Subject: Delivery robot for hotels

Hello,

We sell housekeeping equipment from a catalogue to hotels of 80 to 300 rooms. Night staff there spend much of their shift carrying towels, snacks and parcels upstairs. We want a robot that takes an order at reception, rides the lift, hands it to the guest at the room door and drives back to its dock. We expect to sell 3,000 a year.

It should carry 10 kg, including a box of 200 x 200 x 180 mm. The loading sill should be 550 to 700 mm above the floor. Half a litre of spilt drink must be caught and easy to wash out. The compartment stays locked on the way and opens within 3 seconds. Its door may press a hand with 50 N at most, and must not hold a hand if power fails. Staff must be able to open it with a flat battery.

It shares lifts and corridors with guests, so please keep it within 550 mm across, 1.1 m high and 40 kg empty. It should reach at least 1 m/s and stop, loaded, within 1 m on the level. Floors are tile and carpet, with ramps of 1:12, lift gaps of 30 mm and sills of 10 mm. When it creeps forward at 0.2 m/s, a touch must stop it without a hard knock. We also want a stop button to IEC 60947-5-1 that a standing person can reach.

One charge must last 8 hours. Our dock gives up to 29.4 V and 5 A through two sprung fingers, one 25 mm above the other, centred 100 mm above the floor. The robot may park up to 25 mm off to either side.

Hotel technicians do the repairs. They should be able to change the battery with the robot standing on its wheels. The outside is wiped down daily, so we want no exposed screws at the front and no snagging edges.

Regards,
Product manager, hotel equipment

## Design

I start with the load cases. I allow 35 kg for the robot, so it weighs 45 kg laden, or 441 N. On a 1:12 ramp, gravity takes 37 N and rolling on carpet 13 N (a coefficient of 0.03). Pulling away at 0.5 m/s² takes another 22 N, which makes 72 N at the floor. The other cases are the 30 mm lift gap, the 10 mm sill and a hand on the head of a tall, narrow machine.

**Standing steady and still gripping**

Two driven wheels in the middle let the robot turn on the spot in a lift. With a single castor, one tipping edge would run along the axle itself, so I use four castors. Six wheels on a rigid frame would leave a driven wheel hanging in a dip. The frame therefore stands on the castors, and each driven wheel is sprung against the floor.

A trailing arm is the usual spring mount. With its pivot 100 mm away at axle height, the 36 N drive force of one wheel would shift 36 × 82.5 / 100 = 30 N on or off the tyre. I let each wheel carrier slide upright on two 12 mm rods instead, so driving and braking leave the tyre load alone. Two springs of 25 N and about 33 N of wheel and carrier press each tyre down with 83 N, whatever the payload. Travel is 7 mm down and 12 mm up, onto rubber stops. In a 7 mm dip the tyre still has 83 − 7 × 3 = 62 N.

At a friction of 0.5 the pair grips with 83 N, against the 72 N needed. Each wheel needs 72 × 0.0825 / 2 = 3.0 N m. A bought 165 mm hub motor gives 5 N m rated and 12 N m peak. At 140 rpm it runs at 1.21 m/s, and it needs no gearbox, belt or separate bearings.

The lift gap sizes the castors. They carry 275 N, of which the front pair takes about 147 N. A 63 mm wheel sinks 3.8 mm into a 30 mm gap and needs 0.54 × 147 = 80 N to climb out from a standstill; with 13 N of rolling drag on carpet, that is more than the 83 N of grip. A 50 mm wheel would need 110 N. A 100 mm wheel would sweep a circle of roughly 85 mm radius, and two of those do not fit side by side in front of the drive wheels. The 63 mm castors are 84 mm high, so they hang from raised 6 mm steel bridges and swing in openings of the bottom plate.

**A door with nowhere to swing**

A hinged door would open into the guest. A leaf rising 215 mm would come up through the front of the head and end near 1,050 mm. I let a curved leaf drop behind the front panel, which puts the sill at 622 mm and leaves the space below for the drive and the computer.

A 0.35 N m gear motor on a 30-tooth belt pulley (9.55 mm pitch radius) can pull 37 N, and the controller limits it to 30 N. At 90 mm/s the 215 mm takes 2.4 s. Spur gears turn backward under a light hand, which a worm would not. Only in the last millimetre does a sprung bolt catch under the door carrier, so the bin stays locked without power. A key at the back draws that bolt by a cord.

The leaf is tinted polycarbonate with a hollow rubber closing edge. It runs on four acetal shoes in aluminium rails, and its edges run in polyethylene guides. The bin is a moulded ABS liner with a loose polypropylene tray.

**A skirt that gives 8 mm**

The front half of the skirt is the bumper. It slides on four forks and a pin, against a spring, until it is flush with the light ring. Two switches open after 2 mm, rubber buffers work from about 3 mm, and a collar lands on a steel bracket at 8 mm. At 0.2 m/s the laden robot carries ½ × 45 × 0.2² = 0.9 J. The buffers should take about ½ × 400 N × 5 mm = 1 J. A rubber safety edge round the bottom plate feels feet and kerbs that the skirt passes over.

The lidar looks out through a 7 mm slot between the light ring (244 mm) and the body (251 mm), so no window is needed.

**Making 3,000 a year**

The main covers are injection moulded in ABS with 3 mm walls. Thermoformed covers would need every boss, fork and lap added afterwards. The mould asks for draft on wells and forks, rounded roots at the wells, and a body split into front and rear halves with lapped seams. Plates and brackets are laser-cut, and bent where needed, with an inner radius equal to their thickness. The bottom plate is 3 mm steel and the deck 4 mm aluminium. Posts are turned or sawn, and the four uprights are sawn from 20 mm profile. The wheel carriers are milled from 20 mm aluminium blanks, because their bores must line up.

Motors, castors, battery, driver, computer, screen, sensors, latch and lock are bought.

**Power, wires and putting it together**

The 24 V 20 Ah pack sits between the wheels, its top 158 mm above the floor. The stop button cuts the door motor at once and makes the wheel driver brake; two relays in series then drop the drive supply. Motor leads have slack for the suspension. One trunk climbs a rear upright to the head, clear of the leaf, with plugs at the board and the screen, ferrules at the stop button and a grommet where it passes a plate.

Assembly goes upward: bottom plate with posts, rods and castors; wheel modules; deck with boards and uprights; battery from behind; computer shelf; door unit; bin; head; and then the covers. The front shell is screwed from inside before the rear shell closes. To change the battery, a technician removes the rear skirt (one screw), the dock bracket (four) and a stop (two), unplugs the pack and slides it out.

**Check against the brief**

- Size: met, 481 mm over the charging strips and 960 mm high.
- Mass: 35 kg by estimate; to be weighed. The larger pack makes it 36 kg, which leaves at most 4 kg for a wider base and its ballast.
- Box: met. The tray floor is about 230 mm wide, with 206 mm of height at the back. Lifted in over the tray's rim, the box passes under the bin's roof with about 6 mm to spare.
- Payload of 10 kg: covered by the drive sums; the loaded structure is to be tested.
- Sill: met, 622 mm; the tray's rim stands at 644 mm.
- Spill: met by calculation at a steady pace, with 1.3 litres to the brim on the level; the tray lifts out to be washed. The 1:12 ramp sets the tray's height: 14 mm would keep only about 0.2 litres there. At 24 mm the liquid stands 22 mm deep at the low wall and reaches 22 × 12 = 264 mm along the tray. That is ½ × 22 × 264 × 235 mm = 0.68 litres, or about 0.6 with the rounded front low. Missed when braking at 1 m/s² down that ramp: the surface tilts by 1/12 + 1/9.81 = 0.185, which keeps ½ × 22 × 119 × 235 mm = 0.31 litres, or about 0.24 with the rounded front low. An absorbent mat must take the rest. Goods standing in the tray leave less room too; to be tested.
- Door: locked on the way by the sprung bolt; 2.5 s, with 0.1 s for the bolt, and 30 N of steady pull by calculation. The knock of the moving leaf and motor comes on top: if more than 50 N is measured, the leaf must close more slowly. Yielding without power and opening by key are to be tested.
- Speed: met, 1.21 m/s.
- Stopping: 1.21² / 2 = 0.73 m at 1 m/s²; to be tested with the load at the tray's front. On a down ramp with that load I expect about 1.1 m.
- Ramp: met at a friction of 0.5. At 0.3 the grip is 50 N, which only balances slope and rolling drag. Pulling away there takes 72 / 0.3 = 240 N on the tyres, not 166 N, so the harder springs must be worked out for that too. With the drive supply cut, the shorted windings only slow the robot's roll downhill, so it needs a holding brake.
- Lift gap: missed from a standstill, where 80 N plus 13 N of rolling drag on carpet exceeds the 83 N of grip, even with a centred load. It should cross with some speed; to be tested. The wheel springs must press harder, by a force to be worked out for up to 50 kg laden, ballast included, though the robot then nods sooner.
- Sill of 10 mm: missed from a standstill, which would take 1.07 × 147 = 157 N. It should roll over at 0.3 to 0.5 m/s, to be tested. Taken laden at 0.8 m/s it could tip the robot, so sills are mapped as slow zones, and the robot waits with its front castors 0.3 m short of one until the far side is clear: reaching 0.5 m/s takes 0.5² / (2 × 0.5) = 0.25 m. I ask the buyer whether staff may free a robot that has stopped at one all the same.
- Touch at 0.2 m/s: to be tested, with little energy to spare. Ballasted to 50 kg laden, the robot brings ½ × 50 × 0.2² = 1.0 J, all that the buffers take, so they must be chosen anew for that weight. Their peak of about 400 N also lands on the person's leg and may be a hard knock, so softer buffers with more travel must be worked out. Faster contact must be prevented by the sensors. The rear skirt is fixed, so the robot backs only onto its dock, at a crawl.
- Running time: 480 Wh / 60 W = 8 h with a new pack; to be tested. Missed once the pack has aged to 80%, which leaves 480 × 0.8 / 60 = 6.4 h. It must grow to at least 25 Ah, about 1 kg more: at 80% capacity that leaves 24 × 25 × 0.8 = 480 Wh, just enough if the estimated 60 W holds, so the draw must be measured first. The guard lets the pack grow only lengthwise, toward the castors, and its way out over the safety edge has to be worked out with its length.
- Dock: met. The strips are 25 mm apart, centred at 100 mm, and 80 mm long, so a finger 25 mm off still lands 40 − 25 = 15 mm from the end.
- Stop button: met, 803 mm up at the back. The keyed hole is the standard's, and the button and its contacts are ordered to IEC 60947-5-1.
- Battery change: the pack comes out with the robot on its wheels. Whether the dock bracket can hang aside on its leads, or the rear shell must come off to unplug them, is to be tested.
- Outside: no screw shows at the front. The front shell's are hidden. The bumper's one front screw lies about 14 mm deep in a well, where it could still be seen, so a push-in polyethylene plug closes the well flush; a thin blade lifts it out. The plug is only 5 mm long, because the screw comes 8 mm nearer when the skirt gives. Snagging is to be tested: most covers meet with 0.4 mm gaps, but the 7 mm lidar slot could catch a cloth. Whether ABS, polycarbonate and acrylic bear the daily cleaning without stress cracks isn't shown; I ask the buyer which agents to test.
- Volume: the processes suit 3,000 a year; not costed.

The weak spot I cannot accept is stability. A steady forward push of (343 − 166) × 120 / 803 = 26 N at the stop button lifts the rear castors of the empty robot. It then nods until the drive wheels hang on their stops, and I estimate that it falls at about 42 N. Just after reversing, the rear castors touch the floor only 98 mm behind the axle, and 177 × 98 / 803 = 22 N backward lifts the front ones. The round footprint keeps the front castors' contact within 120 mm of the axle, and a longer base would cost the compact skirt. But a leaning guest can push that hard, so the castors must move farther out. The 550 mm allowed gives them (550 − 481) / 2 = 34 mm, which alone raises the 26 N only to 177 × 154 / 803 = 34 N, so low ballast must help. Whether both are enough has to be worked out and tested from all sides, and so has whether 7 mm of droop still keeps the drive wheels down at the foot of a ramp.

The model that follows doesn't have the wider stance and its ballast yet, nor the harder wheel springs, the holding brake, the tray's mat, the softer buffers with more travel and the larger pack. These hold up its release.

design.py (build123d, millimetres) builds the pieces and their assembly, and ends with product, the parts list, where each made piece names the folder of its shop programs. Its other words: bodies: what moves as one, the first standing still; joins: how the copies of a body hold; joints: a tree, each at 0 in the pose drawn; stops: copies that meet at the end of a range; couples: gears, screws, belts and cables; followers: pushed along until they touch; rolls: how it runs on the floor; springs: their two ends; cables: drawn only; order: each copy with the way it comes from, and how far; show: about six seconds of the product at work; along: threaded on before the wire is fixed; bends: pressed aside as the other moves; carries: the load of its use; yearly: how many are made in a year; spec: the ratings, loads, sizes and flows of such a product; drives: what moves each axis; tools: tool points with their payload; harnesses: wires and cables with their ends, holds and runs, cut to length. Part 1 of 4:

FILE: design.py
"""Hotel delivery robot: two sprung hub wheels, four castors, one bin behind a sliding door."""
import functools
import math

from build123d import *

# Shells and frame plates have their origin on the floor, on the robot's upright axis; the front is -y.

# ---- Skin
WALL = 3
SEAM = 0.4  # gap between neighbouring covers
BOND = 0.1  # glue line
DRAFT, SKIRT_DRAFT, FORK_DRAFT = 1, 1.5, 0.55
ROOT_R = WALL / 2  # inside corners of the mouldings
FAR = 300  # beyond the skin on every side
SKIRT_Z0, SKIRT_Z1 = 28.5, 220
SKIRT_LINE = [(219, 18), (234, 80), (240, 160), (234.5, 230)]  # radius, height
FLANK_SINK, FLANK_LIP, FLANK_DRAFT = 2.5, 2, 0.8  # the front skirt's thinned edges slide over flats on the rear skirt
RING_Z1, RING_R0, RING_R1, RING_IN = 244, 232, 230, 204
BODY_Z0 = 251  # the lidar looks out between the ring's lit top and this edge
BODY_LINE = [(234, 240), (211, 380), (201, 520), (194, 900)]  # an arc, then a cone
SPLIT_Y, LAP = 2, 4  # half lap between front and rear covers
NECK_Z, NECK_SLOPE, NECK_R = 858, 10, 193.5  # seam between body and head
RIB_W, RIB_T, RIB_DROP, RIB_ANGLES = 5, 1.6, 6, (-8, 15, 50, 75, 105, 130, 165, 188)  # locate the shells under the cap
TOP_Z, TOP_SLOPE = 926, 15
TOP_SIDE, TOP_FRONT, TOP_REAR = 134, (118, 5), (124, 2.2)  # D-shaped top face: half width; (reach, fullness)
HEAD_ROWS = [(0, 0, 2), (0.012, 0.16, 6), (0.05, 0.32, 19), (0.14, 0.47, 35), (0.28, 0.61, 46), (0.45, 0.73, 54), (0.63, 0.84, 60), (0.82, 0.93, 65), (1, 1, 76)]  # share inward, share upward, lean
BEVEL_OUT = [(0, 355), (44, 366), (84, 407), (116, 479), (135, 560), (146, 660), (150, 750), (154, 802), (165, 834), (181, 856)]  # x, z
BEVEL_IN = [(0, 408), (36, 418), (68, 445), (100, 494), (123, 564), (138, 661), (144, 751), (149, 805), (161, 839), (178, 862)]
SHIELD_R, BEVEL_LAND = 191, 1.5
SILL_Z, BROW_Z, BROW_Y, BROW_LAP = 622, 838, -135, 13
SILL_HALF, LINTEL_HALF = 131, 138
SMILE_HALF, SMILE_Z0, SMILE_Z1 = 70, 420, 463
STRIP_W, STRIP_L, STRIP_Z = 32, 350, 584
VENT_W, VENT_L, VENT_Z = 16, 78, 141
INLAY_RIM, INLAY_T = 5, 1.5  # flange behind a strip or vent
FASCIA_HALF, FASCIA_FRONT, FASCIA_MID, FASCIA_T, FASCIA_GAP = 121, -93, -10, 2, 0.7
DISH_LIP, DISH_SLOPE, DISH_FLARE = 1, 11, 40  # the fascia lies flatter than the top, behind a bevel that deepens rearward
GLASS_W, GLASS_H, GLASS_Y = 162, 98, 4
SKIRT_SCREW_Z, RANGER_Z, SONAR_Z = 170, 115, 81  # the three openings in the skirt's front
SONAR_D, RANGER_W, RANGER_H = 10, 28, 9
EYE_Y, EYE_Z, EYE_D = -146, 853, 9  # camera in the brow
LEAF_R, LEAF_ANGLE, LEAF_Z0, LEAF_Z1 = 186, 50, 510, 837
TRIM_HALF, TRIM_H, TRIM_GRIP, TRIM_T = 133, 7, 7, 1  # hollow rubber closing edge

# ---- Chassis
WHEEL_D, WHEEL_W, TRACK = 165, 45, 340
AXLE_Z, AXLE_D, AXLE_FLATS, AXLE_END = WHEEL_D / 2, 15, 12, 56
PLATE_Z, PLATE_T, PLATE_R = 20, 3, 216
EDGE_BREAK = 0.3  # under the bottom plate, where the fingers of whoever lifts the robot reach
FLOOR_Z = PLATE_Z + PLATE_T
DECK_Z, DECK_T, DECK_R = 213, 4, 206
DECK_TOP = DECK_Z + DECK_T
SHEET = 2  # brackets and shelves; every bend has the thickness as its inner radius
CASTOR_H, CASTOR_D, CASTOR_TRAIL, CASTOR_HOLES, CASTOR_ROOM = 84, 63, 20, 40, 55
FRONT_CASTOR, REAR_CASTOR = (66, -140), (102, 118)
BRIDGE_T = 6  # all four castors hang from bridges on the frame
BRIDGE_TOP = CASTOR_H + BRIDGE_T
FRONT_BRIDGE_LINE = [(28, -157), (40, -167), (93, -167), (93, -150), (122, -108), (122, -85), (102, -85), (24, -120)]
FRONT_POSTS = [(112, -95), (0, -146), (-112, -95)]
BRIDGE_LINE = [(102, 44), (122, 44), (122, 72), (128, 92), (128, 144), (80, 184), (56, 184), (56, 164), (76, 92)]
POST_D, POST_YS, BRIDGE_POSTS = 14, (-102, 62), [(112, 54), (66, 174)]
TAIL_POST_W, TAIL_POST_AT, TAIL_BOLT_ZS = 16, (80, 162), (127, 173)
SHORT_POST, LONG_POST, TAIL_POST = CASTOR_H - FLOOR_Z, DECK_Z - FLOOR_Z, DECK_Z - BRIDGE_TOP
END_THREAD, END_DRILL, END_CHAMFER = 16, 20, 0.5  # M6 in the ends of posts and uprights
# Each wheel carrier slides up and down two rods, so that neither driving nor braking moves load off its tyre.
# The front rod guides it in two bushes; the rear one only keeps it from turning, in one.
WHEEL_DROOP, WHEEL_RISE, BUMP_H = 7, 12, 15  # rubber stops meet the bottom plate and the deck
ROD_D, ROD_Y, ROD_THREAD, ROD_DRILL = 11.97, 40, 12, 15  # 12 f7, M4 in both ends
SPIGOT_D, SPIGOT_L, SPIGOT_HOLE = 6.45, 2.5, 6.5  # locates a rod in reamed holes
BUSH_BORE, BUSH_D, BUSH_L, BUSH_FLANGE, BUSH_WALL = 12, 14, 12, 20, 1
CARRIER_X, CARRIER_W, CARRIER_Z, CARRIER_TOP, CARRIER_BOSS, CARRIER_STEP = 132, 20, 77, 141, 24, 6
TOE_Y, TOE_Z, HORN_Z = -62, FLOOR_Z + WHEEL_DROOP + BUMP_H, DECK_Z - WHEEL_RISE - BUMP_H  # seats of the carrier's stops
COIL_D, COIL_WIRE, COIL_TURNS, COIL_FREE = 17, 1.6, 12, 87.5  # 1.5 N/mm, 25 N at rest: with its own weight a wheel presses with 83 N
COIL_L = DECK_Z - CARRIER_TOP - BUSH_WALL
GROOVE_W, GROOVE_H = 15.1, 11.5  # 0.5 under the axle's flats, so that the clamp squeezes
CLAMP_L, CLAMP_T, CLAMP_Y = 52, 10, 16  # its screws take 5 N m
BATTERY, BATTERY_Y, BATTERY_STOP = (100, 146, 135), 18, (36, 22)  # the pack slides out rearward
PAD, PAD_SQUEEZE = (36, 80, 8), 2.4
GUARD_HALF, GUARD_L, GUARD_FOOT, GUARD_Y = 53, 116, 20, 8
GUARD_TOP = FLOOR_Z + BATTERY[2] + PAD[2] - PAD_SQUEEZE + SHEET
DRIVER, DRIVER_BASE = (84, 116, 28), 4
NOSE_Y, NOSE_W, NOSE_BOLTS = -202, 64, 50  # sensor bracket, between bottom plate and deck
NOSE_FLANGE, NOSE_FLANGE_ZS = 14, (52, 204)  # its flanges bear a blow on the skirt
SONAR_L, RANGER_L = 24, 28  # both stay inside the pushed skirt
TAIL_Y, TAIL_W, TAIL_ZS, TAIL_FOOT_W = 195, 128, (32, 68, 115, 185), 40  # dock bracket; heights of its foot, panel, wings and top
STRUT_FOOT, STRUT_BOLT = 20, 12
BLOCK_W, BLOCK_H, BLOCK_Z, BLOCK_Y = 96, 48, 100, 238
CONTACT, CONTACT_PITCH, CONTACT_HOLES, CONTACT_SINK = (80, 10, 3), 25, 56, 6.72
SWITCH_Z, SWITCH_HOLE, TAIL_SCREW_Z = 160, 23, 55
LUG_R, LUG_W, LUG_ANGLES, FOOT_D = 196, 20, (-66, -22, 22, 66), 9
CARRIER_R0, CARRIER_R1, LED_WALL_R, THIN = 188, 228, 212, 2.5  # LED carrier
RING_Z0 = SKIRT_Z1 + SEAM
DROP_R, DROP_ANGLE = 198, 56  # a drop sensor ahead of each wheel, besides those at nose and tail
# The front skirt is a bumper: it slides back on its forks and a pin, against a spring, until it is flush with the light ring.
# Its switches open after 2 mm, two rubber buffers take it up from 3 mm on, and its collar lands on the steel bracket.
SKIRT_TRAVEL, SKIRT_PIN, SKIRT_PIN_L, FORK_SPARE = 8, 7.1, 22, 2
SPRING_D, SPRING_WIRE, SPRING_COILS, SPRING_FREE = 9.5, 0.7, 5, 27  # 7 N at rest, 13 N pushed in
SPRING_L = SKIRT_PIN_L - SHEET - WALL
PLUG_L, PLUG_WALL = 5, 1.5  # hides the skirt's screw, which comes SKIRT_TRAVEL nearer when the skirt gives
CUSHION_D, CUSHION_L, CUSHION_X, CUSHION_Z = 20, 30, 20, 148
FEELER_X, FEELER_Z, FEELER_OUT = 19, 190, 22.5  # bump switches; their nuts set each plunger 0.5 off the skirt
FEELER_D, FEELER_L, FEELER_CASE, FEELER_NUT = 10, 32, (14, 18), (16, 5)
PLUNGER_D, PLUNGER_TRAVEL = 5, 10
LIDAR_Y = -156

# ---- Upper frame
PROFILE, PROFILE_CORE, UPRIGHT_X, UPRIGHT_YS = 20, 5, 142, (-58, 92)
FRAME_IN, FRAME_OUT = UPRIGHT_X - PROFILE / 2, UPRIGHT_X + PROFILE / 2
RACK_Z, SHELF_Z, ROOF_Z = 395, 612, 843  # undersides of board shelf, bin shelf and head plate
BOLT_ZS = (412, 597)
FLANGE_H, FLANGE_Y0, FLANGE_Y1 = 26, -72, 106
BACK_Y, BACK_HALF, BACK_SCREW_X, BACK_SCREW_ZS = 165, 88, 76, (414, 827)
BOSS_X, BOSS_Y = 165, -88  # front shell's screw bosses
STOP_Z, SPEAKER_X, SPEAKER_Z, FAN_Z, FAN_T, FAN_EYE = 803, 54, 792, 440, 15, 6
STOP_OUT, STOP_HAT, STOP_BOLTS = 16, (40, 38, 72), 58  # bracket: the latched head stays clear of the skin, where fingers can turn it
BIN_HALF, BIN_H, BIN_BACK, BIN_R, BIN_WALL = 130, 226, 96, 180.5, 2.5
TRAY_H, TRAY_WALL, TRAY_FLARE, TRAY_PLAY, TRAY_RIB, TRAY_RIB_PITCH = 24, 2, 15, 0.8, (1.2, 200, 3), 35  # holds half a litre on a 1:12 ramp
LAMP_Z, LAMP_D = 150, 20  # in the bin's back wall, above its floor
BOARD_Z, BOARD_T, BOARD_EDGE = DECK_TOP + 10, 1.6, 5
POWER_BOARD, POWER_Y = (150, 96), 72
CONTROL_BOARD, CONTROL_Y = (150, 70), -30
COMPUTER, COMPUTER_AT = (120, 110, 42), (30, 5)
ROUTER, ROUTER_AT = (56, 84, 24), (-85, 5)
SCREEN, SCREEN_SUNK, STAND_W = (172, 112, 16), 6.5, 110
GASKET_T = 3  # foam, squeezed to 2
GROMMET_HOLE, GROMMET_BORE = 32, 26
LOCK_Y, LOCK_Z, LOCK_TAB = 191, 502, 40  # staff's key lock: a quarter turn pulls 11 mm of cord, and with it the door's bolt
LOCK_D, LOCK_FLATS, LOCK_L, LOCK_PLUG, LOCK_HEAD, LOCK_NUT = 19, 16, 16, 13, (23, 2.5), (22, 3)
LOCK_CAM, LOCK_EYE, CORD_D = (35, 16, 2), 31, 1

# ---- Door drive
DOOR_TRAVEL = LEAF_Z1 - SILL_Z
PANEL_Y, PANEL_HALF, PANEL_Z0 = -112, 120, 264  # front face of the door plate
RAIL_X, RAIL_Z, RAIL_L, RAIL_T, RAIL_HOLE_X, RAIL_PITCH = 100.3, 440, 320, 3, 111, 140
SLIDE_Y, SLIDE_Z, SLIDE_H, SLIDE_HALF = -136, 545, 80, 90  # front face of the door carrier's wings
HAT_Y, HAT_HALF, LEAF_SETTING = -164, 51, 3
SHOE, SHOE_X, SHOE_PITCH, SHOE_PLAY = (26, 22, 3), 80, 56, 0.25
BELT_X, PULLEY_Z, BELT_SPAN = 62, 285, 300
BELT_PITCH, BELT_W, PULLEY_TEETH = 2, 6, 30  # GT2
BELT_BACK, BELT_LAND, BELT_TIP = 0.38, 0.25, 0.96  # from the pitch line
PITCH_R = PULLEY_TEETH * BELT_PITCH / (2 * math.pi)
BELT_Y = PANEL_Y - 13
GRIP_X, GRIP_Y = BELT_X + PITCH_R + BELT_BACK, PANEL_Y - 6.5
LIMIT_X, BUFFER_X, BUFFER_D = -64, -82, 12
LEDGE_W, LEDGE_L, LANDING_Y = 60, 38, -138  # the open door lands on the end of a buffer like the skirt's, which keeps its leaf in the guides
GUIDE_PLAY, GUIDE_PORTS, GUIDE_PORT_D = 0.4, [(181.5, 7), (180.5, 17)], 2.8  # channels for the leaf's edges: radius, and way on past the edge
CAMERA_Y, CAMERA_Z, CAMERA_TILT = -130.5, 460, 15  # it sees the floor from 0.5 m ahead, and so a stair in time to stop
CAMERA_BRACKET_W, CAMERA_FOOT = 60, (423, 444)
# The spur gears turn backward under a light hand, so a leaf without power holds nobody; only when it is shut does a bolt lock it.
GEARBOX, MOTOR_CAN, MOTOR_ENCODER, MOTOR_BOSS = (37, 24), (34.5, 30.8), (14, 13), (12, 6)  # diameter, length
MOTOR_OFF, MOTOR_RING, MOTOR_SHAFT, MOTOR_FLAT = 7, 31, (6, 21), (2.5, 12)
LATCH_X, LATCH_Y, LATCH_CASE, LATCH_BOLT, LATCH_TRAVEL, LATCH_PLAY = -65, -131, (24, 26, 54), 10, 10, 1
LATCH_TAIL, LATCH_EARS, LATCH_EAR_AT, LATCH_BRACKET = 8, (32, 14), -40, (44, 28)

CLEAR, COARSE_M6 = {3: 3.4, 4: 4.5, 5: 5.5, 6: 6.6}, 7  # clearance holes, ISO 273
CLINCH_HOLE = {3: 4.2, 4: 5.4, 5: 6.4}
WASHER_T, NUT_H = 0.5, 2.4  # M3
WASHER_M4 = (12, 4.3, 1)
SIDES = (1, -1)
UP, DOWN, FRONT, REAR = (0, 0, 1), (0, 0, -1), (0, -1, 0), (0, 1, 0)
STANDING = (Align.CENTER, Align.CENTER, Align.MIN)
HANGING = (Align.CENTER, Align.CENTER, Align.MAX)


def sin(degrees):
    return math.sin(math.radians(degrees))


def cos(degrees):
    return math.cos(math.radians(degrees))


def tan(degrees):
    return math.tan(math.radians(degrees))


def facing(way, x, y, z):
    """A place whose z axis points the given way."""
    return Plane((x, y, z), x_dir=(0, 1, 0) if way[0] else (1, 0, 0), z_dir=way).location


def grid(at, dx, dy, z=0):
    """The corners of a rectangle about a place, or two places if one side is 0."""
    return [at * Pos(x, y, z) for x in sorted({-dx / 2, dx / 2}) for y in sorted({-dy / 2, dy / 2})]


def behind(places, depth):
    """The same places on the far side of a wall, turned round."""
    return [at * Pos(0, 0, -depth) * Rot(180, 0, 0) for at in places]


def raised(places, height):
    return [at * Pos(0, 0, height) for at in places]


# ---- Places
TOP = Plane((0, 0, TOP_Z), x_dir=(1, 0, 0), z_dir=(0, -sin(TOP_SLOPE), cos(TOP_SLOPE)))
PANE = Plane(TOP.location * Pos(0, FASCIA_FRONT, -DISH_LIP) * Rot(DISH_SLOPE - TOP_SLOPE, 0, 0) * Pos(0, -FASCIA_FRONT))
NECK = Plane((0, 0, NECK_Z), x_dir=(1, 0, 0), z_dir=(0, -sin(NECK_SLOPE), cos(NECK_SLOPE)))
HALF_TURNS = [Rot(0, 0, 0), Rot(0, 0, 180)]
FLIPS = [Rot(0, 0, 0), Rot(0, 180, 0)]  # a piece of the left side, turned over, serves on the right
WHEELS = [turn * facing((1, 0, 0), TRACK / 2, 0, AXLE_Z) for turn in HALF_TURNS]
CARRIERS = [Pos(s * CARRIER_X, 0) for s in SIDES]
BUSH_SEATS = [facing(DOWN, 0, -ROD_Y, TOE_Z), *grid(Pos(0, 0, CARRIER_TOP), 0, 2 * ROD_Y)]  # on a carrier, as are the next two
BUMP_SEATS = [facing(DOWN, 0, TOE_Y, TOE_Z), Pos(0, 0, HORN_Z)]
CLAMP_SEATS = [facing(DOWN, 0, s * CLAMP_Y, CARRIER_Z) for s in SIDES]
RODS = [at for carrier in CARRIERS for at in grid(carrier, 0, 2 * ROD_Y, FLOOR_Z)]
ROD_TOPS = behind(RODS, -LONG_POST)
ROD_ENDS = behind(RODS, PLATE_T) + behind(ROD_TOPS, DECK_T)
COILS = raised(RODS, LONG_POST - COIL_L)
BRIDGES = [Pos(0, 0, CASTOR_H + BRIDGE_T / 2) * flip for flip in FLIPS]
CASTORS = [Pos(s * x, y, CASTOR_H) * Rot(0, 0, -90) for x, y in (FRONT_CASTOR, REAR_CASTOR) for s in SIDES]
SHORT_POSTS = [Pos(s * x, y, FLOOR_Z) for s in SIDES for x, y in BRIDGE_POSTS] + [Pos(x, y, FLOOR_Z) for x, y in FRONT_POSTS]
LONG_POSTS = [Pos(s * CARRIER_X, y, FLOOR_Z) for s in SIDES for y in POST_YS]
TAIL_POSTS = [Pos(s * TAIL_POST_AT[0], TAIL_POST_AT[1], BRIDGE_TOP) for s in SIDES]
TAIL_SEATS = [facing(REAR, 0, TAIL_POST_W / 2, z - BRIDGE_TOP) for z in TAIL_BOLT_ZS]  # on a tail post
STRUT_FEET = grid(Pos(0, NOSE_Y + STRUT_BOLT, FLOOR_Z), NOSE_BOLTS, 0)
STRUT_TOPS = behind(STRUT_FEET, FLOOR_Z - DECK_Z)
BATTERY_SEAT = Pos(0, BATTERY_Y, FLOOR_Z)
BATTERY_STOPS = [BATTERY_SEAT * turn * Pos(0, -BATTERY[1] / 2 - SEAM) for turn in HALF_TURNS]
GUARDS = [Pos(0, GUARD_Y) * turn for turn in HALF_TURNS]
UPRIGHTS = [Pos(s * UPRIGHT_X, y, DECK_TOP) for s in SIDES for y in UPRIGHT_YS]
STRAPS = [Pos(0, 0, z) * flip for z in BOLT_ZS for flip in FLIPS]
LUGS = [Rot(0, 0, angle) * Pos(0, -LUG_R, DECK_TOP) for angle in LUG_ANGLES]
DROP_SENSORS = [Pos(0, NOSE_Y + STRUT_BOLT, FLOOR_Z + SHEET), *(Rot(0, 0, s * DROP_ANGLE) * Pos(0, -DROP_R, FLOOR_Z) for s in SIDES), Pos(0, TAIL_Y - STRUT_BOLT, TAIL_ZS[0] + SHEET)]
DROP_BOLTS = [grid(sensor, 28, 0) for sensor in DROP_SENSORS]
FEELER_SEATS = [facing(FRONT, s * FEELER_X, NOSE_Y, FEELER_Z) for s in SIDES]
BUMP_SWITCHES = raised(FEELER_SEATS, FEELER_OUT)
CUSHIONS = [facing(FRONT, s * CUSHION_X, NOSE_Y, CUSHION_Z) for s in SIDES]
SONAR, RANGER = facing(FRONT, 0, NOSE_Y, SONAR_Z), facing(FRONT, 0, NOSE_Y, RANGER_Z)
BLOCK, MAIN_SWITCH = facing(REAR, 0, TAIL_Y, BLOCK_Z), facing(REAR, 0, TAIL_Y, SWITCH_Z)
CONTACTS = grid(BLOCK, 0, CONTACT_PITCH, BLOCK_Y - TAIL_Y)
LIDAR = Pos(0, LIDAR_Y, DECK_TOP)
DECK_GROMMETS = [Pos(-55, -92, DECK_TOP), Pos(0, 152, DECK_TOP)]
RACK_GROMMET, ROOF_GROMMET = Pos(-20, 122, RACK_Z + SHEET), Pos(-50, 122, ROOF_Z + SHEET)
EYE = Pos(0, EYE_Y, ROOF_Z + SHEET)
BOARD_POSTS = [Pos(x, y + s * (w / 2 - BOARD_EDGE), DECK_TOP) for (l, w), y in ((POWER_BOARD, POWER_Y), (CONTROL_BOARD, CONTROL_Y)) for x in (BOARD_EDGE - l / 2, 0, l / 2 - BOARD_EDGE) for s in SIDES]
COMPUTER_SEAT, ROUTER_SEAT = Pos(*COMPUTER_AT, RACK_Z + SHEET), Pos(*ROUTER_AT, RACK_Z + SHEET)
FAN = facing(FRONT, 0, BACK_Y - SHEET, FAN_Z)
STOP_SEAT = facing(REAR, 0, BACK_Y, STOP_Z)
STOP_BUTTON = STOP_SEAT * Pos(0, 0, STOP_OUT) * Rot(0, 0, 90)
SPEAKERS = [facing(REAR, s * SPEAKER_X, BACK_Y, SPEAKER_Z) for s in SIDES]
BACK_SEATS = [facing(REAR, s * BACK_SCREW_X, BACK_Y, z) for z in BACK_SCREW_ZS for s in SIDES]
SPRING_SEAT = facing(FRONT, 0, NOSE_Y, SKIRT_SCREW_Z)
SKIRT_SEATS = [SPRING_SEAT * Pos(0, 0, SPRING_L), facing(REAR, 0, TAIL_Y, TAIL_SCREW_Z)]
SHELL_BOSSES = [facing(REAR, s * BOSS_X, BOSS_Y, z) for z in BOLT_ZS for s in SIDES]
SCREEN_SEAT = PANE.location * Pos(0, GLASS_Y, -SCREEN_SUNK - SCREEN[2])
STAND_YS = (-42, 62)  # the screen stand's legs
BIN = Pos(0, 0, SHELF_Z + SHEET) * Rot(-DRAFT, 0, 0)  # tipped by its draft, so that its floor is level
LAMP = BIN * facing(FRONT, 0, BIN_BACK - BIN_WALL, LAMP_Z)
TRAY = Pos(0, 0, SHELF_Z + SHEET + BIN_WALL)
DOOR_MOTOR = facing(FRONT, BELT_X, PANEL_Y + SHEET, PULLEY_Z) * Rot(0, 0, -90)
LATCH_Z = SLIDE_Z - SLIDE_H / 2 - LATCH_PLAY - LATCH_BOLT / 2  # the bolt stands under the shut carrier's wing
LATCH, LATCH_SEAT_Z = facing(FRONT, LATCH_X, LATCH_Y, LATCH_Z), LATCH_Z - LATCH_CASE[1] / 2
LATCH_EYE = Pos(0, 0, 3 - LATCH_CASE[2] - LATCH_TAIL)  # on the bolt
LOCK = facing(REAR, 0, LOCK_Y, LOCK_Z) * Rot(0, 0, -135)
CAM_EYE = Pos(LOCK_EYE, 0, -LOCK_L - 0.2 - LOCK_CAM[2] / 2)  # on the lock's plug
IDLER = facing(FRONT, BELT_X, PANEL_Y, PULLEY_Z + BELT_SPAN)
RAILS = [Pos(0, 0, RAIL_Z) * flip for flip in FLIPS]
GUIDE_L, LEAF_EDGE = ROOF_Z - SHELF_Z - SHEET, Rot(0, 0, LEAF_ANGLE - 90)
GUIDES = [Pos(0, 0, ROOF_Z - GUIDE_L / 2) * flip * LEAF_EDGE for flip in FLIPS]
GUIDE_BOLTS = [Pos((guide * Pos(port)).position) for guide in GUIDES for port in GUIDE_PORTS]
SHOES = [Pos(0, 0, SLIDE_Z) * flip * facing(FRONT, SHOE_X, SLIDE_Y, s * SHOE_PITCH / 2) for flip in FLIPS for s in SIDES]
LEAF_BOSSES = grid(facing(REAR, 0, HAT_Y, SLIDE_Z + 2), 68, 56)
SLIDE_ENDS = ((SLIDE_Z + SLIDE_H / 2, 1), (SLIDE_Z - SLIDE_H / 2 - DOOR_TRAVEL, -1))
BUFFER = facing(FRONT, BUFFER_X, PANEL_Y, SLIDE_ENDS[0][0] + BUFFER_D / 2)
LANDING = Pos(BUFFER_X, LANDING_Y, SLIDE_ENDS[1][0] - CUSHION_L)
LIMITS = [facing(FRONT, LIMIT_X, PANEL_Y, z - s * 2) for z, s in SLIDE_ENDS]
CAMERA = Pos(0, CAMERA_Y, CAMERA_Z) * Rot(90 + CAMERA_TILT, 0, 0)
CAMERA_GROMMET = facing(REAR, 0, PANEL_Y + SHEET, CAMERA_Z + 5)
# Sunk wells in the covers: seat, bore at the floor, hole in the floor
REAR_SHELL_WELLS = [*((at, 10, CLEAR[4]) for at in BACK_SEATS), (STOP_BUTTON * Pos(0, 0, 4), 54, 42), (LOCK * Pos(0, 0, 1), 34, LOCK_HEAD[0] + 3)]
FRONT_SKIRT_WELLS = [(SKIRT_SEATS[0], WASHER_M4[0] + 0.8, SKIRT_PIN + 0.6),  # the screw clamps the washer to the pin, not to the skirt
                     (SONAR * Pos(0, 0, SONAR_L - 1), SONAR_D + 1.4, SONAR_D + 1)]  # a sleeve that slides over the sonar's snout
REAR_SKIRT_WELLS = [(SKIRT_SEATS[1], 8.6, CLEAR[4]), (MAIN_SWITCH * Pos(0, 0, 1), 38, 28)]
CAP_SEATS = [Pos(s * x, y, ROOF_Z + SHEET) for x, y in ((104, -62), (100, 24)) for s in SIDES]
HUB_R, SMA_D, MOUNT_H = 66, 6.35, 4.5
CASTOR_AXLE = facing(REAR, -CASTOR_TRAIL, 0, CASTOR_D / 2 - CASTOR_H)
AERIALS = grid(ROUTER_SEAT * Pos(0, -30), 36, 0, ROUTER[2])
SET_SCREW = facing((1, 0, 0), MOTOR_FLAT[0] + 5, 0, 0)  # sunk between the pulley's teeth, on the shaft's flat
# Sockets of the bought units, in each unit's own frame: mouth, width, height, depth
USB_A, USB_C, RJ45, XT30, XT60, MR30 = (13, 6, 12), (9, 3.5, 7), (11.8, 6.9, 13), (10.6, 5.6, 6), (16, 8.6, 8), (12, 6, 6)
PH2, PH3, PH4, PH6, PH7 = [(2 * pins + 2.2, 5, 4.5) for pins in (2, 3, 4, 6, 7)]
MICRO_FIT = (7.4, 4.4, 6)
PORTS = {
    "Battery": {"power": (facing(REAR, 34, BATTERY[1] / 2, 108), *XT60), "can": (facing(REAR, -34, BATTERY[1] / 2, 108), *PH2)},
    "Wheel driver": {
        "power": (facing(REAR, -12, DRIVER[1] / 2 - 13, 14), *XT30), "can": (facing(FRONT, -12, 13 - DRIVER[1] / 2, 14), *PH3),
        "pack": (facing(REAR, -27, DRIVER[1] / 2 - 13, 14), *PH2),
        **{f"phases {k}": (turn * facing((1, 0, 0), DRIVER[0] / 2, 26, 16), *MR30) for k, turn in enumerate(HALF_TURNS, 1)},
        **{f"encoder {k}": (turn * facing((1, 0, 0), DRIVER[0] / 2, -26, 16), *PH7) for k, turn in enumerate(HALF_TURNS, 1)}},
    "Computer": {
        "power": (facing(REAR, -40, COMPUTER[1] / 2, 20), *MICRO_FIT), "control": (facing(REAR, 5, COMPUTER[1] / 2, 20), *USB_A),
        "lan": (facing(FRONT, -45, -COMPUTER[1] / 2, 20), *RJ45), "camera": (facing(REAR, 40, COMPUTER[1] / 2, 20), *USB_A),
        "lidar": (facing(FRONT, 45, -COMPUTER[1] / 2, 20), *USB_A)},
    "Router": {
        "power": (facing(REAR, 16, ROUTER[1] / 2, 14), *MICRO_FIT), "screen": (facing(REAR, -12, ROUTER[1] / 2, 14), *RJ45),
        "lan": (facing(FRONT, 0, -ROUTER[1] / 2, 14), *RJ45)},
    "Touchscreen": {
        "power": (facing(DOWN, 72, 40, 0), *MICRO_FIT), "lan": (facing(DOWN, -72, 40, 0), *RJ45),
        "sound": (facing(REAR, -40, SCREEN[1] / 2, 6), *PH4), "eye": (facing(FRONT, 0, -SCREEN[1] / 2, 6), *PH4)},
    "Lidar": {"usb": (facing(REAR, 0, 28, 12), *USB_C)},
    "Depth camera": {"usb": (facing(DOWN, 0, 0, 0), *USB_C)},
    "Brow camera": {"usb": (facing(REAR, 0, 8, 10), *PH4)},
    "Sonar": {"io": (facing(DOWN, 0, 0, 0), *PH4)},
    "Ranger": {"io": (facing(DOWN, 0, 0, 0), *PH3)},
    "End sensor": {"io": (facing(DOWN, 0, 0, -2 * SHEET), *PH3)},
    "Drop sensor": {"io": (facing(UP, 0, 0, 12), *PH3)},
    "Bump switch": {"io": (facing(DOWN, 0, 0, -FEELER_L - FEELER_CASE[1]), *PH2)},
    "Door motor": {"io": (facing(FRONT, 0, -MOTOR_OFF - 16, -GEARBOX[1] - MOTOR_CAN[1] - 7.5), *PH6)},
    "Stop contacts": {name: (facing((0, s, 0), 0, s * 19, -39), 15, 4.5, 6) for name, s in (("in", 1), ("out", -1))},
}
CLAMPS = raised(CARRIERS, AXLE_Z - AXLE_FLATS / 2 - CLAMP_T)
DRIVER_SEAT = Pos(0, GUARD_Y, GUARD_TOP)
GRIP = facing((1, 0, 0), GRIP_X, GRIP_Y, SLIDE_Z)
BELT = facing(FRONT, BELT_X, BELT_Y, PULLEY_Z)
IDLER_WHEEL = BELT * Pos(0, BELT_SPAN, 0)
PULLEY_W = 9
IDLER_SPACER = PANEL_Y - BELT_Y - PULLEY_W / 2
CASTOR_BOLTS = [at for castor in CASTORS for at in grid(castor, CASTOR_HOLES, CASTOR_HOLES)]
RING_BOLTS = [turn * at for turn in HALF_TURNS for at in LUGS]
FRAME_BOLTS = [[facing((s, 0, 0), s * (FRAME_OUT + SHEET), y, z) for s in SIDES for y in UPRIGHT_YS] for z in BOLT_ZS]
BIN_BOLTS = [Pos(s * 90, y, SHELF_Z + SHEET) for y in (PANEL_Y + 16, 50) for s in SIDES]
STAND_BOLTS = [Pos(s * 40, y, ROOF_Z + SHEET) for y in (STAND_YS[0] - 15, STAND_YS[1] + 15) for s in SIDES]
CONTACT_STUDS = [at for strip in CONTACTS for at in grid(strip, CONTACT_HOLES, 0)]
EAR = 2  # thickness of a bought unit's mounting ears
# Adhesive tie mounts: name, the copy that bears it, place
TIE_MOUNTS = {
    "left motor": ("Battery guard-1", facing((1, 0, 0), GUARD_HALF, GUARD_Y, 135)),
    "right motor": ("Battery guard-2", facing((-1, 0, 0), -GUARD_HALF, GUARD_Y, 135)),
    "nose": ("Sensor bracket-1", facing(REAR, 0, NOSE_Y + SHEET, CUSHION_Z)),
    "door low": ("Door plate-1", facing(REAR, -96, PANEL_Y + SHEET, 350)),
    "door high": ("Door plate-1", facing(REAR, -96, PANEL_Y + SHEET, 505)),
    "lidar": ("Door plate-1", facing(REAR, 94, PANEL_Y + SHEET, 335)),
    "lights": ("Deck-1", Pos(-150, 0, DECK_TOP) * Rot(0, 0, 90)),
    "tail": ("Dock bracket-1", facing(FRONT, 28, TAIL_Y - SHEET, 138)),
    "charge": ("Dock bracket-1", facing(FRONT, -28, TAIL_Y - SHEET, 150)),
    "control": ("Board shelf-1", facing(DOWN, 10, 50, RACK_Z)),
    "rack": ("Board shelf-1", facing(DOWN, 30, 128, RACK_Z) * Rot(0, 0, 90)),
    "sensors": ("Deck-1", facing(DOWN, -55, -145, DECK_Z)),
    "head": ("Board shelf-1", facing(DOWN, 32, 104, RACK_Z) * Rot(0, 0, 90)),
    "flank": ("Deck-1", facing(DOWN, 50, -112, DECK_Z) * Rot(0, 0, 90)),
    "bump": ("Deck-1", facing(DOWN, 0, -126, DECK_Z)),
    "door motor": ("Door plate-1", facing(REAR, -20, PANEL_Y + SHEET, 310) * Rot(0, 0, 90)),
}

# Every fastener, by what it holds: piece, places, and the copy that it is pressed into
# The machine screws are bought with a locking patch, which their standards' names do not say
FIXINGS = {
    "post feet": ("Screw M6x16", behind(LONG_POSTS + SHORT_POSTS, PLATE_T)),
    "tail posts": ("Screw M6x16", behind(TAIL_POSTS, BRIDGE_T)),
    "bridges": ("Screw M6x16", raised(SHORT_POSTS, SHORT_POST + BRIDGE_T)),
    "pulley": ("Set screw M4x5", [BELT * SET_SCREW]),
    "upright feet": ("Screw M6x16", behind(UPRIGHTS, DECK_T)),
    "deck": ("Screw M6x16", raised(LONG_POSTS, LONG_POST + DECK_T) + raised(TAIL_POSTS, TAIL_POST + DECK_T)),
    "head plate": ("Screw M6x16", raised(UPRIGHTS, ROOF_Z + SHEET - DECK_TOP)),
    "axles": ("Cap screw M6x20", behind([at for clamp in CLAMPS for at in grid(clamp, 0, 2 * CLAMP_Y)], 0)),
    "castors": ("Screw M5x8", behind(CASTOR_BOLTS, 2.5)),
    "board shelf": ("Screw M5x30", FRAME_BOLTS[0]),
    "bin shelf": ("Screw M5x30", FRAME_BOLTS[1]),
    "idler": ("Screw M5x30", raised([IDLER_WHEEL], PULLEY_W / 2)),
    "idler nut": ("Lock nut M5", behind([IDLER], SHEET)),
    "guard": ("Screw M4x8", grid(Pos(0, GUARD_Y, FLOOR_Z + SHEET), 2 * GUARD_HALF + GUARD_FOOT + 4, 80)),
    "battery stops": ("Screw M4x8", [at for stop in BATTERY_STOPS for at in grid(stop * Pos(0, -14), 20, 0, SHEET)]),
    "driver": ("Screw M4x8", grid(DRIVER_SEAT, 70, DRIVER[1] - 14, DRIVER_BASE)),
    "bracket feet": ("Screw M4x8", behind(STRUT_FEET, PLATE_T)),
    "bracket tops": ("Screw M4x8", behind(STRUT_TOPS, DECK_T)),
    "tail": ("Screw M4x12", [post * at for post in TAIL_POSTS for at in raised(TAIL_SEATS, SHEET)]),
    "block": ("Screw M4x8", grid(BLOCK, BLOCK_W + 16, 0, THIN)),
    "computer": ("Screw M4x6", grid(COMPUTER_SEAT, COMPUTER[0] + 12, 80, EAR)),
    "router": ("Screw M4x6", grid(ROUTER_SEAT, ROUTER[0] + 12, 0, EAR)),
    "latch bracket": ("Screw M4x6", grid(facing(FRONT, LATCH_X, PANEL_Y, LATCH_SEAT_Z - 18), 24, 0)),
    "rails": ("Screw M4x8", [rail * facing(FRONT, RAIL_HOLE_X, PANEL_Y - RAIL_T, k * RAIL_PITCH) for rail in RAILS for k in (-1, 0, 1)]),
    "buffer": ("Screw M4x6", behind([BUFFER], SHEET)),
    "door plate": ("Screw M4x6", grid(facing(FRONT, 0, PANEL_Y, BOLT_ZS[0]), 60, 0)),
    "bin": ("Screw M4x10", raised(BIN_BOLTS, BIN_WALL)),
    "screen stand": ("Screw M4x8", raised(STAND_BOLTS, SHEET)),
    "stop bracket": ("Screw M4x6", grid(STOP_SEAT, 0, STOP_BOLTS, SHEET)),
    "camera bracket": ("Screw M4x6", grid(facing(FRONT, 0, PANEL_Y, CAMERA_FOOT[0] + 8), 40, 0, SHEET)),
    "skirt washer": ("Washer M4", raised(SKIRT_SEATS[:1], WALL)),
    "skirts": ("Screw M4x8", raised(SKIRT_SEATS[:1], WALL + WASHER_M4[2]) + raised(SKIRT_SEATS[1:], WALL)),
    "rod washers": ("Washer M4", ROD_ENDS),
    "rods": ("Screw M4x12", raised(ROD_ENDS, WASHER_M4[2])),
    "cushions": ("Screw M6x8", behind(CUSHIONS, SHEET)),
    "landing": ("Screw M6x8", behind([LANDING], SHEET)),
    "rear shell": ("Screw M4x8", raised(BACK_SEATS, WALL)),
    "head cap": ("Screw M4x8", raised(CAP_SEATS, WALL)),
    "ring": ("Screw M4x12", raised(RING_BOLTS, RING_Z0 + THIN - DECK_TOP)),
    "fan": ("Screw M4x20", grid(FAN, 50, 50, FAN_T)),
    "sonar": ("Screw M3x6", grid(SONAR, 44, 0, EAR)),
    "ranger": ("Screw M3x6", grid(RANGER, 44, 0, EAR)),
    "drop sensors": ("Screw M3x6", raised(sum(DROP_BOLTS, []), EAR)),
    "bump switches": ("Thin nut M10x1", behind(FEELER_SEATS, SHEET) + FEELER_SEATS),
    "door motor": ("Screw M3x5", grid(DOOR_MOTOR * Pos(0, -MOTOR_OFF), MOTOR_RING * cos(30), MOTOR_RING * sin(30), SHEET)),
    "latch": ("Screw M3x6", grid(Pos(LATCH_X, LATCH_Y - LATCH_EAR_AT, LATCH_SEAT_Z), *LATCH_EARS, EAR)),
    "boards": ("Screw M3x6", raised(BOARD_POSTS, BOARD_Z + BOARD_T - DECK_TOP)),
    "shoes": ("Screw M3x8", [at for shoe in SHOES for at in grid(shoe, 0, 11, SHOE[2])]),
    "belt bracket": ("Screw M3x6", grid(facing(FRONT, SLIDE_HALF - 6, SLIDE_Y, SLIDE_Z), 0, 12)),
    "belt clamp": ("Screw M3x6", grid(GRIP, 0, 12, SHEET)),
    "limits": ("Screw M3x6", behind([at for limit in LIMITS for at in grid(limit, 0, 18)], SHEET)),
    "screen": ("Screw M3x6", behind(grid(SCREEN_SEAT, 75, 50), SHEET)),
    "eye": ("Screw M3x6", behind(grid(EYE, 16, 0), SHEET)),
    "lidar": ("Screw M3x8", behind(grid(LIDAR, 44, 44), DECK_T)),
    "camera": ("Screw M3x6", behind(grid(CAMERA, 45, 0), SHEET)),
    "contacts": ("Contact screw M3x16", raised(CONTACT_STUDS, CONTACT[2])),
    "contact washers": ("Wave washer M3", behind(CONTACT_STUDS, THIN)),
    "contact nuts": ("Nut M3", behind(CONTACT_STUDS, THIN + WASHER_T)),
    "tag nuts": ("Lock nut M3", behind(CONTACT_STUDS, THIN + WASHER_T + NUT_H)),
    "speakers": ("Screw M3x8", [at for speaker in SPEAKERS for at in grid(speaker, 32, 32, 1)]),
    "leaf": ("Tapping screw 3.5x13", raised(LEAF_BOSSES, SHEET)),
    "guide feet": ("Tapping screw 3.5x13", behind(GUIDE_BOLTS, GUIDE_L / 2 + SHEET)),
    "guide tops": ("Tapping screw 3.5x13", raised(GUIDE_BOLTS, GUIDE_L / 2 + SHEET)),
    "front shell": ("Tapping screw 4.2x13", raised(SHELL_BOSSES, SHEET)),
}


def places(*fixings):
    return [at for name in fixings for at in FIXINGS[name][1]]


FIXINGS |= {
    "speaker nuts": ("Lock nut M3", behind(places("speakers"), 1 + SHEET)),
    "board shelf nuts": ("Clinch nut M5", behind(FRAME_BOLTS[0], PROFILE + 2 * SHEET), "Board shelf-1"),
    "bin shelf nuts": ("Clinch nut M5", behind(FRAME_BOLTS[1], PROFILE + 2 * SHEET), "Bin shelf-1"),
    "ring nuts": ("Clinch nut M4", behind(RING_BOLTS, DECK_T), "Deck-1"),
    "bin nuts": ("Clinch nut M4", behind(BIN_BOLTS[2:], SHEET), "Bin shelf-1"),
    "plate nuts": ("Clinch nut M4", behind(places("guard", "battery stops"), SHEET + PLATE_T), "Bottom plate-1"),
    "left guard nuts": ("Clinch nut M4", behind(places("driver")[2:], DRIVER_BASE + SHEET), "Battery guard-1"),
    "right guard nuts": ("Clinch nut M4", behind(places("driver")[:2], DRIVER_BASE + SHEET), "Battery guard-2"),
    "nose nuts": ("Clinch nut M4", raised(STRUT_FEET + STRUT_TOPS, SHEET), "Sensor bracket-1"),
    "skirt pin": ("Standoff M4x22", raised([SPRING_SEAT], -SHEET), "Sensor bracket-1"),
    "tail nuts": ("Clinch nut M4", behind(SKIRT_SEATS[1:], SHEET) + behind(places("block"), THIN + SHEET), "Dock bracket-1"),
    "tail foot nuts": ("Clinch nut M3", behind(DROP_BOLTS[3], SHEET), "Dock bracket-1"),
    "rack nuts": ("Clinch nut M4", behind(places("computer", "router", "door plate"), EAR + SHEET) + behind(places("fan"), FAN_T + SHEET) + behind(BACK_SEATS[:2], SHEET), "Board shelf-1"),
    "door plate nuts": ("Clinch nut M4", behind(places("rails"), RAIL_T + SHEET) + behind(BIN_BOLTS[:2] + places("camera bracket"), 2 * SHEET), "Door plate-1"),
    "sensor nuts": ("Clinch nut M3", behind(places("sonar", "ranger"), EAR + SHEET) + behind(DROP_BOLTS[0], SHEET), "Sensor bracket-1"),
    "shoe nuts": ("Clinch nut M3", behind(places("shoes"), SHOE[2] + SHEET), "Door carrier-1"),
    "belt bracket nuts": ("Clinch nut M3", behind(places("belt bracket"), 2 * SHEET), "Belt bracket-1"),
    "latch nuts": ("Clinch nut M3", behind(places("latch"), EAR + SHEET), "Latch bracket-1"),
    "latch bracket nuts": ("Clinch nut M4", behind(places("latch bracket"), 2 * SHEET), "Latch bracket-1"),
    "head nuts": ("Clinch nut M4", behind(STAND_BOLTS + CAP_SEATS + BACK_SEATS[2:], SHEET) + behind(places("stop bracket"), 2 * SHEET), "Head plate-1"),
    "standoffs": ("Standoff M3x14", raised(BOARD_POSTS, -DECK_T), "Deck-1"),
}


def every(piece):
    """The places of all copies of one fastener."""
    return places(*[name for name, fixing in FIXINGS.items() if fixing[0] == piece])


# ---- Features that several pieces share
def drill(places, d, reach=8):
    """Holes along each place's axis, reach to either side."""
    with Locations(*places):
        Cylinder(d / 2, 2 * reach, mode=Mode.SUBTRACT)


def taper(at, d, length, angle=DRAFT):
    """A drafted pin that stands on a place and widens along its axis."""
    return Solid.make_cone(d / 2, d / 2 + length * tan(angle), length, Plane(at))


def slab(y0, y1):
    """All that lies between two upright planes across the robot."""
    return Solid.make_box(2 * FAR, y1 - y0, 4 * FAR, Plane((-FAR, y0, 0)))


@functools.cache
def body_form(inset=0):
    foot, waist, chest, neck = [(r - inset, z) for r, z in BODY_LINE]
    with BuildPart() as form:
        with BuildSketch(Plane.YZ):
            with BuildLine():
                ThreePointArc(foot, waist, chest)
                Polyline(chest, neck, (0, neck[1]), (0, foot[1]), foot)
            make_face()
        revolve(axis=Axis.Z)
    return form.part


@functools.cache
def skirt_form(inset=0):
    line = [(r - inset, z) for r, z in SKIRT_LINE]
    with BuildPart() as form:
        with BuildSketch(Plane.XZ.rotated((0, 0, 45))):
            with BuildLine():
                Spline(*line)
                Polyline(line[-1], (0, line[-1][1]), (0, line[0][1]), line[0])
            make_face()
        revolve(axis=Axis.Z)
    return form.part


def flank_form(inset):
    """The skirt's section at its seam, run out along y and narrowing both ways by its draft."""
    with BuildPart() as form:
        for y in (-FAR, 0, FAR):
            line = [(r - inset - abs(y) * tan(FLANK_DRAFT), z) for r, z in SKIRT_LINE]
            with BuildSketch(Plane.XZ.offset(-y)):
                with BuildLine():
                    mirror(Spline(*line), Plane.YZ)
                    for r, z in (line[0], line[-1]):
                        Line((-r, z), (r, z))
                make_face()
        loft(ruled=True)
    return form.part


@functools.cache
def rear_skirt_form(inset=0):
    return skirt_form(inset) & flank_form(inset + FLANK_SINK)


@functools.cache
def head_form(inset=0):
    """The head: a loft from the round neck over a wide bevel to the D-shaped top face."""
    sections = []
    for inward, upward, lean in HEAD_ROWS:
        points = []
        for angle in range(90, 450, 6):
            reach, full = TOP_REAR if sin(angle) > 0 else TOP_FRONT
            top = (abs(cos(angle) / TOP_SIDE) ** full + abs(sin(angle) / reach) ** full) ** (-1 / full)
            r = NECK_R + (top - NECK_R) * inward - inset * cos(lean)
            x, y = r * cos(angle), r * sin(angle)
            low, high = NECK_Z - 2 + y * tan(NECK_SLOPE), TOP_Z + y * tan(TOP_SLOPE)
            points.append(Vector(x, y, low + (high - low) * upward - inset * sin(lean)))
        sections.append(Wire([Edge.make_spline(points, periodic=True, parameters=list(range(len(points) + 1)))]))
    return Solid.make_loft(sections)


def body_radius(z):
    """Radius of the body's skin at a height."""
    (r0, z0), (r1, z1), (r2, z2), (r3, z3) = BODY_LINE
    if z >= z2:
        return r2 + (r3 - r2) * (z - z2) / (z3 - z2)
    arc = Edge.make_three_point_arc((r0, z0), (r1, z1), (r2, z2))
    return arc.arc_center.X - math.sqrt(arc.radius**2 - (z - arc.arc_center.Y) ** 2)


def u_line(share, flat=False):
    """The U round the shield: share 0 is the bevel's inner edge, 1 its outer edge."""
    half = []
    for (xi, zi), (xo, zo) in zip(BEVEL_IN, BEVEL_OUT):
        inner = Vector(xi, -math.sqrt((SHIELD_R + BEVEL_LAND) ** 2 - xi**2), zi)
        outer = Vector(xo, -math.sqrt(body_radius(zo) ** 2 - xo**2), zo)
        half.append(inner + (outer - inner) * share)
    points = [Vector(s * p.X, 0 if flat else p.Y, p.Z) for s, run in ((-1, half[:0:-1]), (1, half)) for p in run]
    steps = [sum(math.dist(a, b) for a, b in zip(BEVEL_OUT[:k], BEVEL_OUT[1:])) for k in range(len(half))]
    return Edge.make_spline(points, parameters=[-t for t in steps[:0:-1]] + steps)


def u_prism(share):
    """All that lies within the U, seen from the front."""
    line = u_line(share, flat=True)
    a, b = line @ 1, line @ 0
    lid = Wire.make_polygon([a, a + (0, 0, 60), b + (0, 0, 60), b], close=False)
    return Solid.extrude(Face(Wire([line, *lid.edges()])), (0, -FAR, 0))


def bevel_cut(depth=0):
    """All that lies in front of the bevel, or of a face depth behind it."""
    band = Face.make_surface_from_curves(u_line(-0.3), u_line(1.7))
    return Solid.extrude(band.translate((0, depth, 0)), (0, -100, 0))


def front_room():
    """The room behind the front shell, rounded where the bevel's wall meets the body's."""
    with BuildPart() as room:
        add(body_form(WALL))
        split(bisect_by=NECK.offset(1), keep=Keep.BOTTOM)
        add(bevel_cut(WALL + 0.4), mode=Mode.SUBTRACT)
        bevel = room.faces().filter_by(GeomType.BSPLINE)[0]
        skin = room.faces().filter_by(lambda face: face.geom_type in (GeomType.TORUS, GeomType.CONE)).edges()
        fillet([edge for edge in bevel.edges() if edge in skin], WALL)
    return room.part


def side_slot(length, width, z, grow=0):
    """An upright slot with round ends through both flanks."""
    with BuildPart() as slot:
        with BuildSketch(Plane.YZ):
            with Locations((0, z)):
                SlotOverall(length + 2 * grow, width + 2 * grow, rotation=90)
        extrude(amount=FAR, both=True)
    return slot.part


def smile(grow=0):
    with BuildSketch(Plane.XZ) as outline:
        with BuildLine():
            ThreePointArc((-SMILE_HALF - 4, SMILE_Z1), (0, SMILE_Z1 - 1), (SMILE_HALF + 4, SMILE_Z1))
            ThreePointArc((-SMILE_HALF - 4, SMILE_Z1), (0, SMILE_Z0), (SMILE_HALF + 4, SMILE_Z1))
        make_face()
        fillet(outline.vertices(), 4)
        if grow:
            offset(amount=grow)
    return outline.sketch


def fascia_outline(grow=0):
    half, front = FASCIA_HALF + grow, FASCIA_FRONT - grow
    with BuildSketch() as outline:
        with BuildLine():
            Polyline((-half, FASCIA_MID), (-half, front), (half, front), (half, FASCIA_MID))
            ThreePointArc((half, FASCIA_MID), (0, FASCIA_MID + half), (-half, FASCIA_MID))
        make_face()
        fillet(outline.vertices().group_by(Axis.Y)[0], 14 + grow)
    return outline.sketch


def dish(grow, depth):
    """The flared hollow over the fascia, or a form that lies depth under it."""
    with BuildPart() as hollow:
        for rise in (0, 30):
            with BuildSketch(PANE.offset(rise - depth)):
                add(fascia_outline(grow + rise * tan(DISH_FLARE)))
        loft(ruled=True)
    return hollow.part

def half_cover(form, front, z0, top):
    """The front or rear half of a skin, WALL thick; the rear one reaches in under the front one's edge."""
    with BuildPart() as cover:
        add(form() & (slab(-FAR, SPLIT_Y - SEAM) if front else slab(SPLIT_Y - LAP, FAR)))
        split(bisect_by=Plane.XY.offset(z0))
        split(bisect_by=top, keep=Keep.BOTTOM)
        add(form(WALL), mode=Mode.SUBTRACT)
    return cover.part


def sink_wells(cover, form, wells, draft):
    """Cups that reach in from the skin to a seat on the frame, rounded at the root, and at the floor where that is wide enough."""
    for at, bore, hole in wells:
        floor = at * Pos(0, 0, WALL)
        add(taper(at, bore + 2 * THIN, 60, draft) & form(WALL / 3))
        fillet(cover.edges(Select.NEW), ROOT_R)
        add(taper(floor, bore, 60, draft), mode=Mode.SUBTRACT)
        if bore - hole > 4 * ROOT_R:
            fillet(cover.faces().sort_by_distance(floor.position)[0].edges(), ROOT_R)
        drill([at], hole, WALL + 1)


def stand_bosses(places, outer, room, d, pilot):
    """Bosses for thread-forming screws, from the wall to each place, cored down to the wall."""
    for at in behind(places, 0):
        add(taper(at, d, 50, DRAFT / 2) & outer)
        add(taper(at, pilot, 50, -DRAFT / 4) & room, mode=Mode.SUBTRACT)


def inlay(form, length, width, z):
    """A piece that fills a slot in the flank, flush, with a flange behind the covers."""
    half = Solid.make_box(FAR, 2 * FAR, 4 * FAR, Plane((0, -FAR, 0)))
    face, rim, hollow = [side_slot(length, width, z, grow) & half for grow in (0, INLAY_RIM, -2)]
    with BuildPart() as piece:
        add(rim & form(WALL + BOND))
        add(form(WALL + BOND + INLAY_T), mode=Mode.SUBTRACT)
        add((face & form()) - form(WALL + 1))
        add(hollow & form(2), mode=Mode.SUBTRACT)
    return piece.part


def skirt_half(front):
    """Half of the skirt, with four forks that slide in between the deck and the LED carrier; both their faces have draft."""
    turn, gap = HALF_TURNS[not front], FOOT_D / 2 + SEAM
    form, run = (skirt_form, SKIRT_TRAVEL + FORK_SPARE) if front else (rear_skirt_form, 0)
    slot = [(gap, 0), (gap + (run + 2) * tan(DRAFT), run + 2), (gap + 1.5, run + LUG_W)]
    with BuildPart() as skirt:
        add(half_cover(form, front, SKIRT_Z0, Plane.XY.offset(SKIRT_Z1)))
        for at in LUGS:
            x, y, z = at.position
            root, seat = [-math.sqrt(r**2 - (abs(x) - LUG_W / 2) ** 2) for r in (SKIRT_LINE[2][0], DECK_R)]
            with BuildPart(mode=Mode.PRIVATE) as lug:
                with BuildSketch(Plane.XY.offset(z)) as outline:
                    with Locations((x, y + LUG_W / 2)):
                        Trapezoid(LUG_W + 8, 130, 90 - 2 * DRAFT, align=(Align.CENTER, Align.MAX))
                    with Locations((x, y - run)):
                        Circle(gap, mode=Mode.SUBTRACT)
                        Polygon(*both_sides(slot), align=None, mode=Mode.SUBTRACT)
                    fillet(outline.vertices().group_by(Axis.Y)[-1], 1.5)
                extrude(amount=2 * WALL, both=True)
                split(bisect_by=Plane((0, root, SKIRT_Z1)).rotated((-FORK_DRAFT, 0, 0)), keep=Keep.BOTTOM)
                split(bisect_by=Plane((0, seat - run / 2, z)).rotated((FORK_DRAFT, 0, 0)))
            add(turn * lug.part & skirt_form(WALL / 2))
    return skirt.part


# ---- Covers
def make_front_skirt():
    with BuildPart() as skirt:
        add(skirt_half(True))
        sink_wells(skirt, skirt_form, FRONT_SKIRT_WELLS, SKIRT_DRAFT)
        collar, length = SPRING_SEAT * Pos(0, 0, SKIRT_TRAVEL), SPRING_L - SKIRT_TRAVEL  # round the spring
        add(taper(collar, SPRING_D + 1.5 + 2 * THIN, length))
        add(taper(collar, SPRING_D + 1.5, length, -DRAFT), mode=Mode.SUBTRACT)
        add(flank_form(FLANK_LIP) & slab(-VENT_W / 2 - SKIRT_TRAVEL - FORK_SPARE, FAR), mode=Mode.SUBTRACT)
        add(side_slot(VENT_L, VENT_W, VENT_Z, SEAM), mode=Mode.SUBTRACT)
        with BuildSketch(Plane.XZ):
            with Locations((0, RANGER_Z)):
                SlotOverall(RANGER_W + 1.5, RANGER_H + 1.5)
        extrude(amount=FAR, mode=Mode.SUBTRACT)
    return skirt.part


def make_skirt_plug():
    """A cap that fills the mouth of the front screw's well, flush with the skin; the well's draft keeps it from sliding in."""
    seat, bore, _ = FRONT_SKIRT_WELLS[0]
    floor = seat * Pos(0, 0, WALL)
    with BuildPart() as plug:
        add(taper(floor, bore, 60, SKIRT_DRAFT) & skirt_form())
        add(skirt_form(PLUG_L), mode=Mode.SUBTRACT)
        add(taper(floor, bore - PLUG_WALL, 60, -DRAFT) & skirt_form(PLUG_WALL), mode=Mode.SUBTRACT)
    return plug.part


def make_rear_skirt():
    with BuildPart() as skirt:
        add(skirt_half(False))
        sink_wells(skirt, rear_skirt_form, REAR_SKIRT_WELLS, SKIRT_DRAFT)
        add(side_slot(VENT_L, VENT_W, VENT_Z, SEAM), mode=Mode.SUBTRACT)
        with BuildSketch(Plane(BLOCK)):  # window for the charging block
            RectangleRounded(BLOCK_W + 2, BLOCK_H + 2, 7)
        extrude(amount=FAR, mode=Mode.SUBTRACT)
    return skirt.part


def make_side_vent():
    with BuildPart() as vent:
        add(inlay(rear_skirt_form, VENT_L, VENT_W, VENT_Z))  # the front skirt slides over it
        with BuildSketch(Plane.YZ):  # air inlet
            with Locations((0, VENT_Z)), GridLocations(0, 7, 1, 9):
                RectangleRounded(8, 3, 1.2)
        extrude(amount=FAR, mode=Mode.SUBTRACT)
    return vent.part


def make_light_ring():
    """One of two arcs of opal plastic."""
    with BuildPart() as ring:
        with BuildSketch(Plane.XZ) as section:
            Polygon((RING_R0, RING_Z0), (RING_R1, RING_Z1), (RING_IN, RING_Z1), (RING_IN, RING_Z1 - WALL),
                    (RING_R1 - WALL + 0.5, RING_Z1 - WALL), (RING_R0 - WALL, RING_Z0), align=None)
            fillet(section.vertices().sort_by_distance((RING_R1, RING_Z1, 0))[0], 4)
            fillet(section.vertices().sort_by_distance((RING_R1 - WALL, RING_Z1 - WALL, 0))[0], 1)
        revolve(axis=Axis((0, 0, 0), DOWN), revolution_arc=180)
        split(bisect_by=Plane.XZ.offset(SEAM / 2))
    return ring.part


def make_led_carrier():
    """Half a ring on four feet: the reflector's floor and the wall that bears the LED strip"""
    floor, top = RING_Z0 + THIN, RING_Z1 - WALL
    lean = (top - floor) * tan(DRAFT)
    with BuildPart() as carrier:
        with BuildSketch(Plane.XZ) as section:
            Polygon((CARRIER_R0, RING_Z0), (CARRIER_R1, RING_Z0), (CARRIER_R1, floor), (LED_WALL_R, floor), (LED_WALL_R - lean, top),
                    (LED_WALL_R - WALL + lean, top), (LED_WALL_R - WALL, floor), (CARRIER_R0, floor), align=None)
            fillet(section.vertices().sort_by_distance((LED_WALL_R - WALL / 2, floor, 0))[:2], THIN / 2)
        revolve(axis=Axis((0, 0, 0), DOWN), revolution_arc=180)
        split(bisect_by=Plane.XZ.offset(6))  # the strip's lead passes the end
        add([taper(at, FOOT_D, floor - DECK_TOP) for at in LUGS])
        drill(LUGS, CLEAR[4])
    return carrier.part


def make_front_shell():
    with BuildPart() as shell:
        add(body_form() & slab(-FAR, SPLIT_Y - SEAM))
        split(bisect_by=Plane.XY.offset(BODY_Z0))
        split(bisect_by=NECK, keep=Keep.BOTTOM)
        add(bevel_cut(), mode=Mode.SUBTRACT)
        add(u_prism(0), mode=Mode.SUBTRACT)
        add(front_room(), mode=Mode.SUBTRACT)
        Cylinder(SHIELD_R + BOND, NECK_Z + 10, align=STANDING, rotation=(0, 0, 90), mode=Mode.SUBTRACT)  # seat of the shield
        add(slab(SPLIT_Y - LAP - SEAM, FAR) & body_form(WALL / 2 - BOND), mode=Mode.SUBTRACT)
        add(side_slot(STRIP_L, STRIP_W, STRIP_Z, SEAM), mode=Mode.SUBTRACT)
        stand_bosses(SHELL_BOSSES, body_form(WALL / 2), body_form(WALL + 0.5), 8.4, 3.3)
    return shell.part
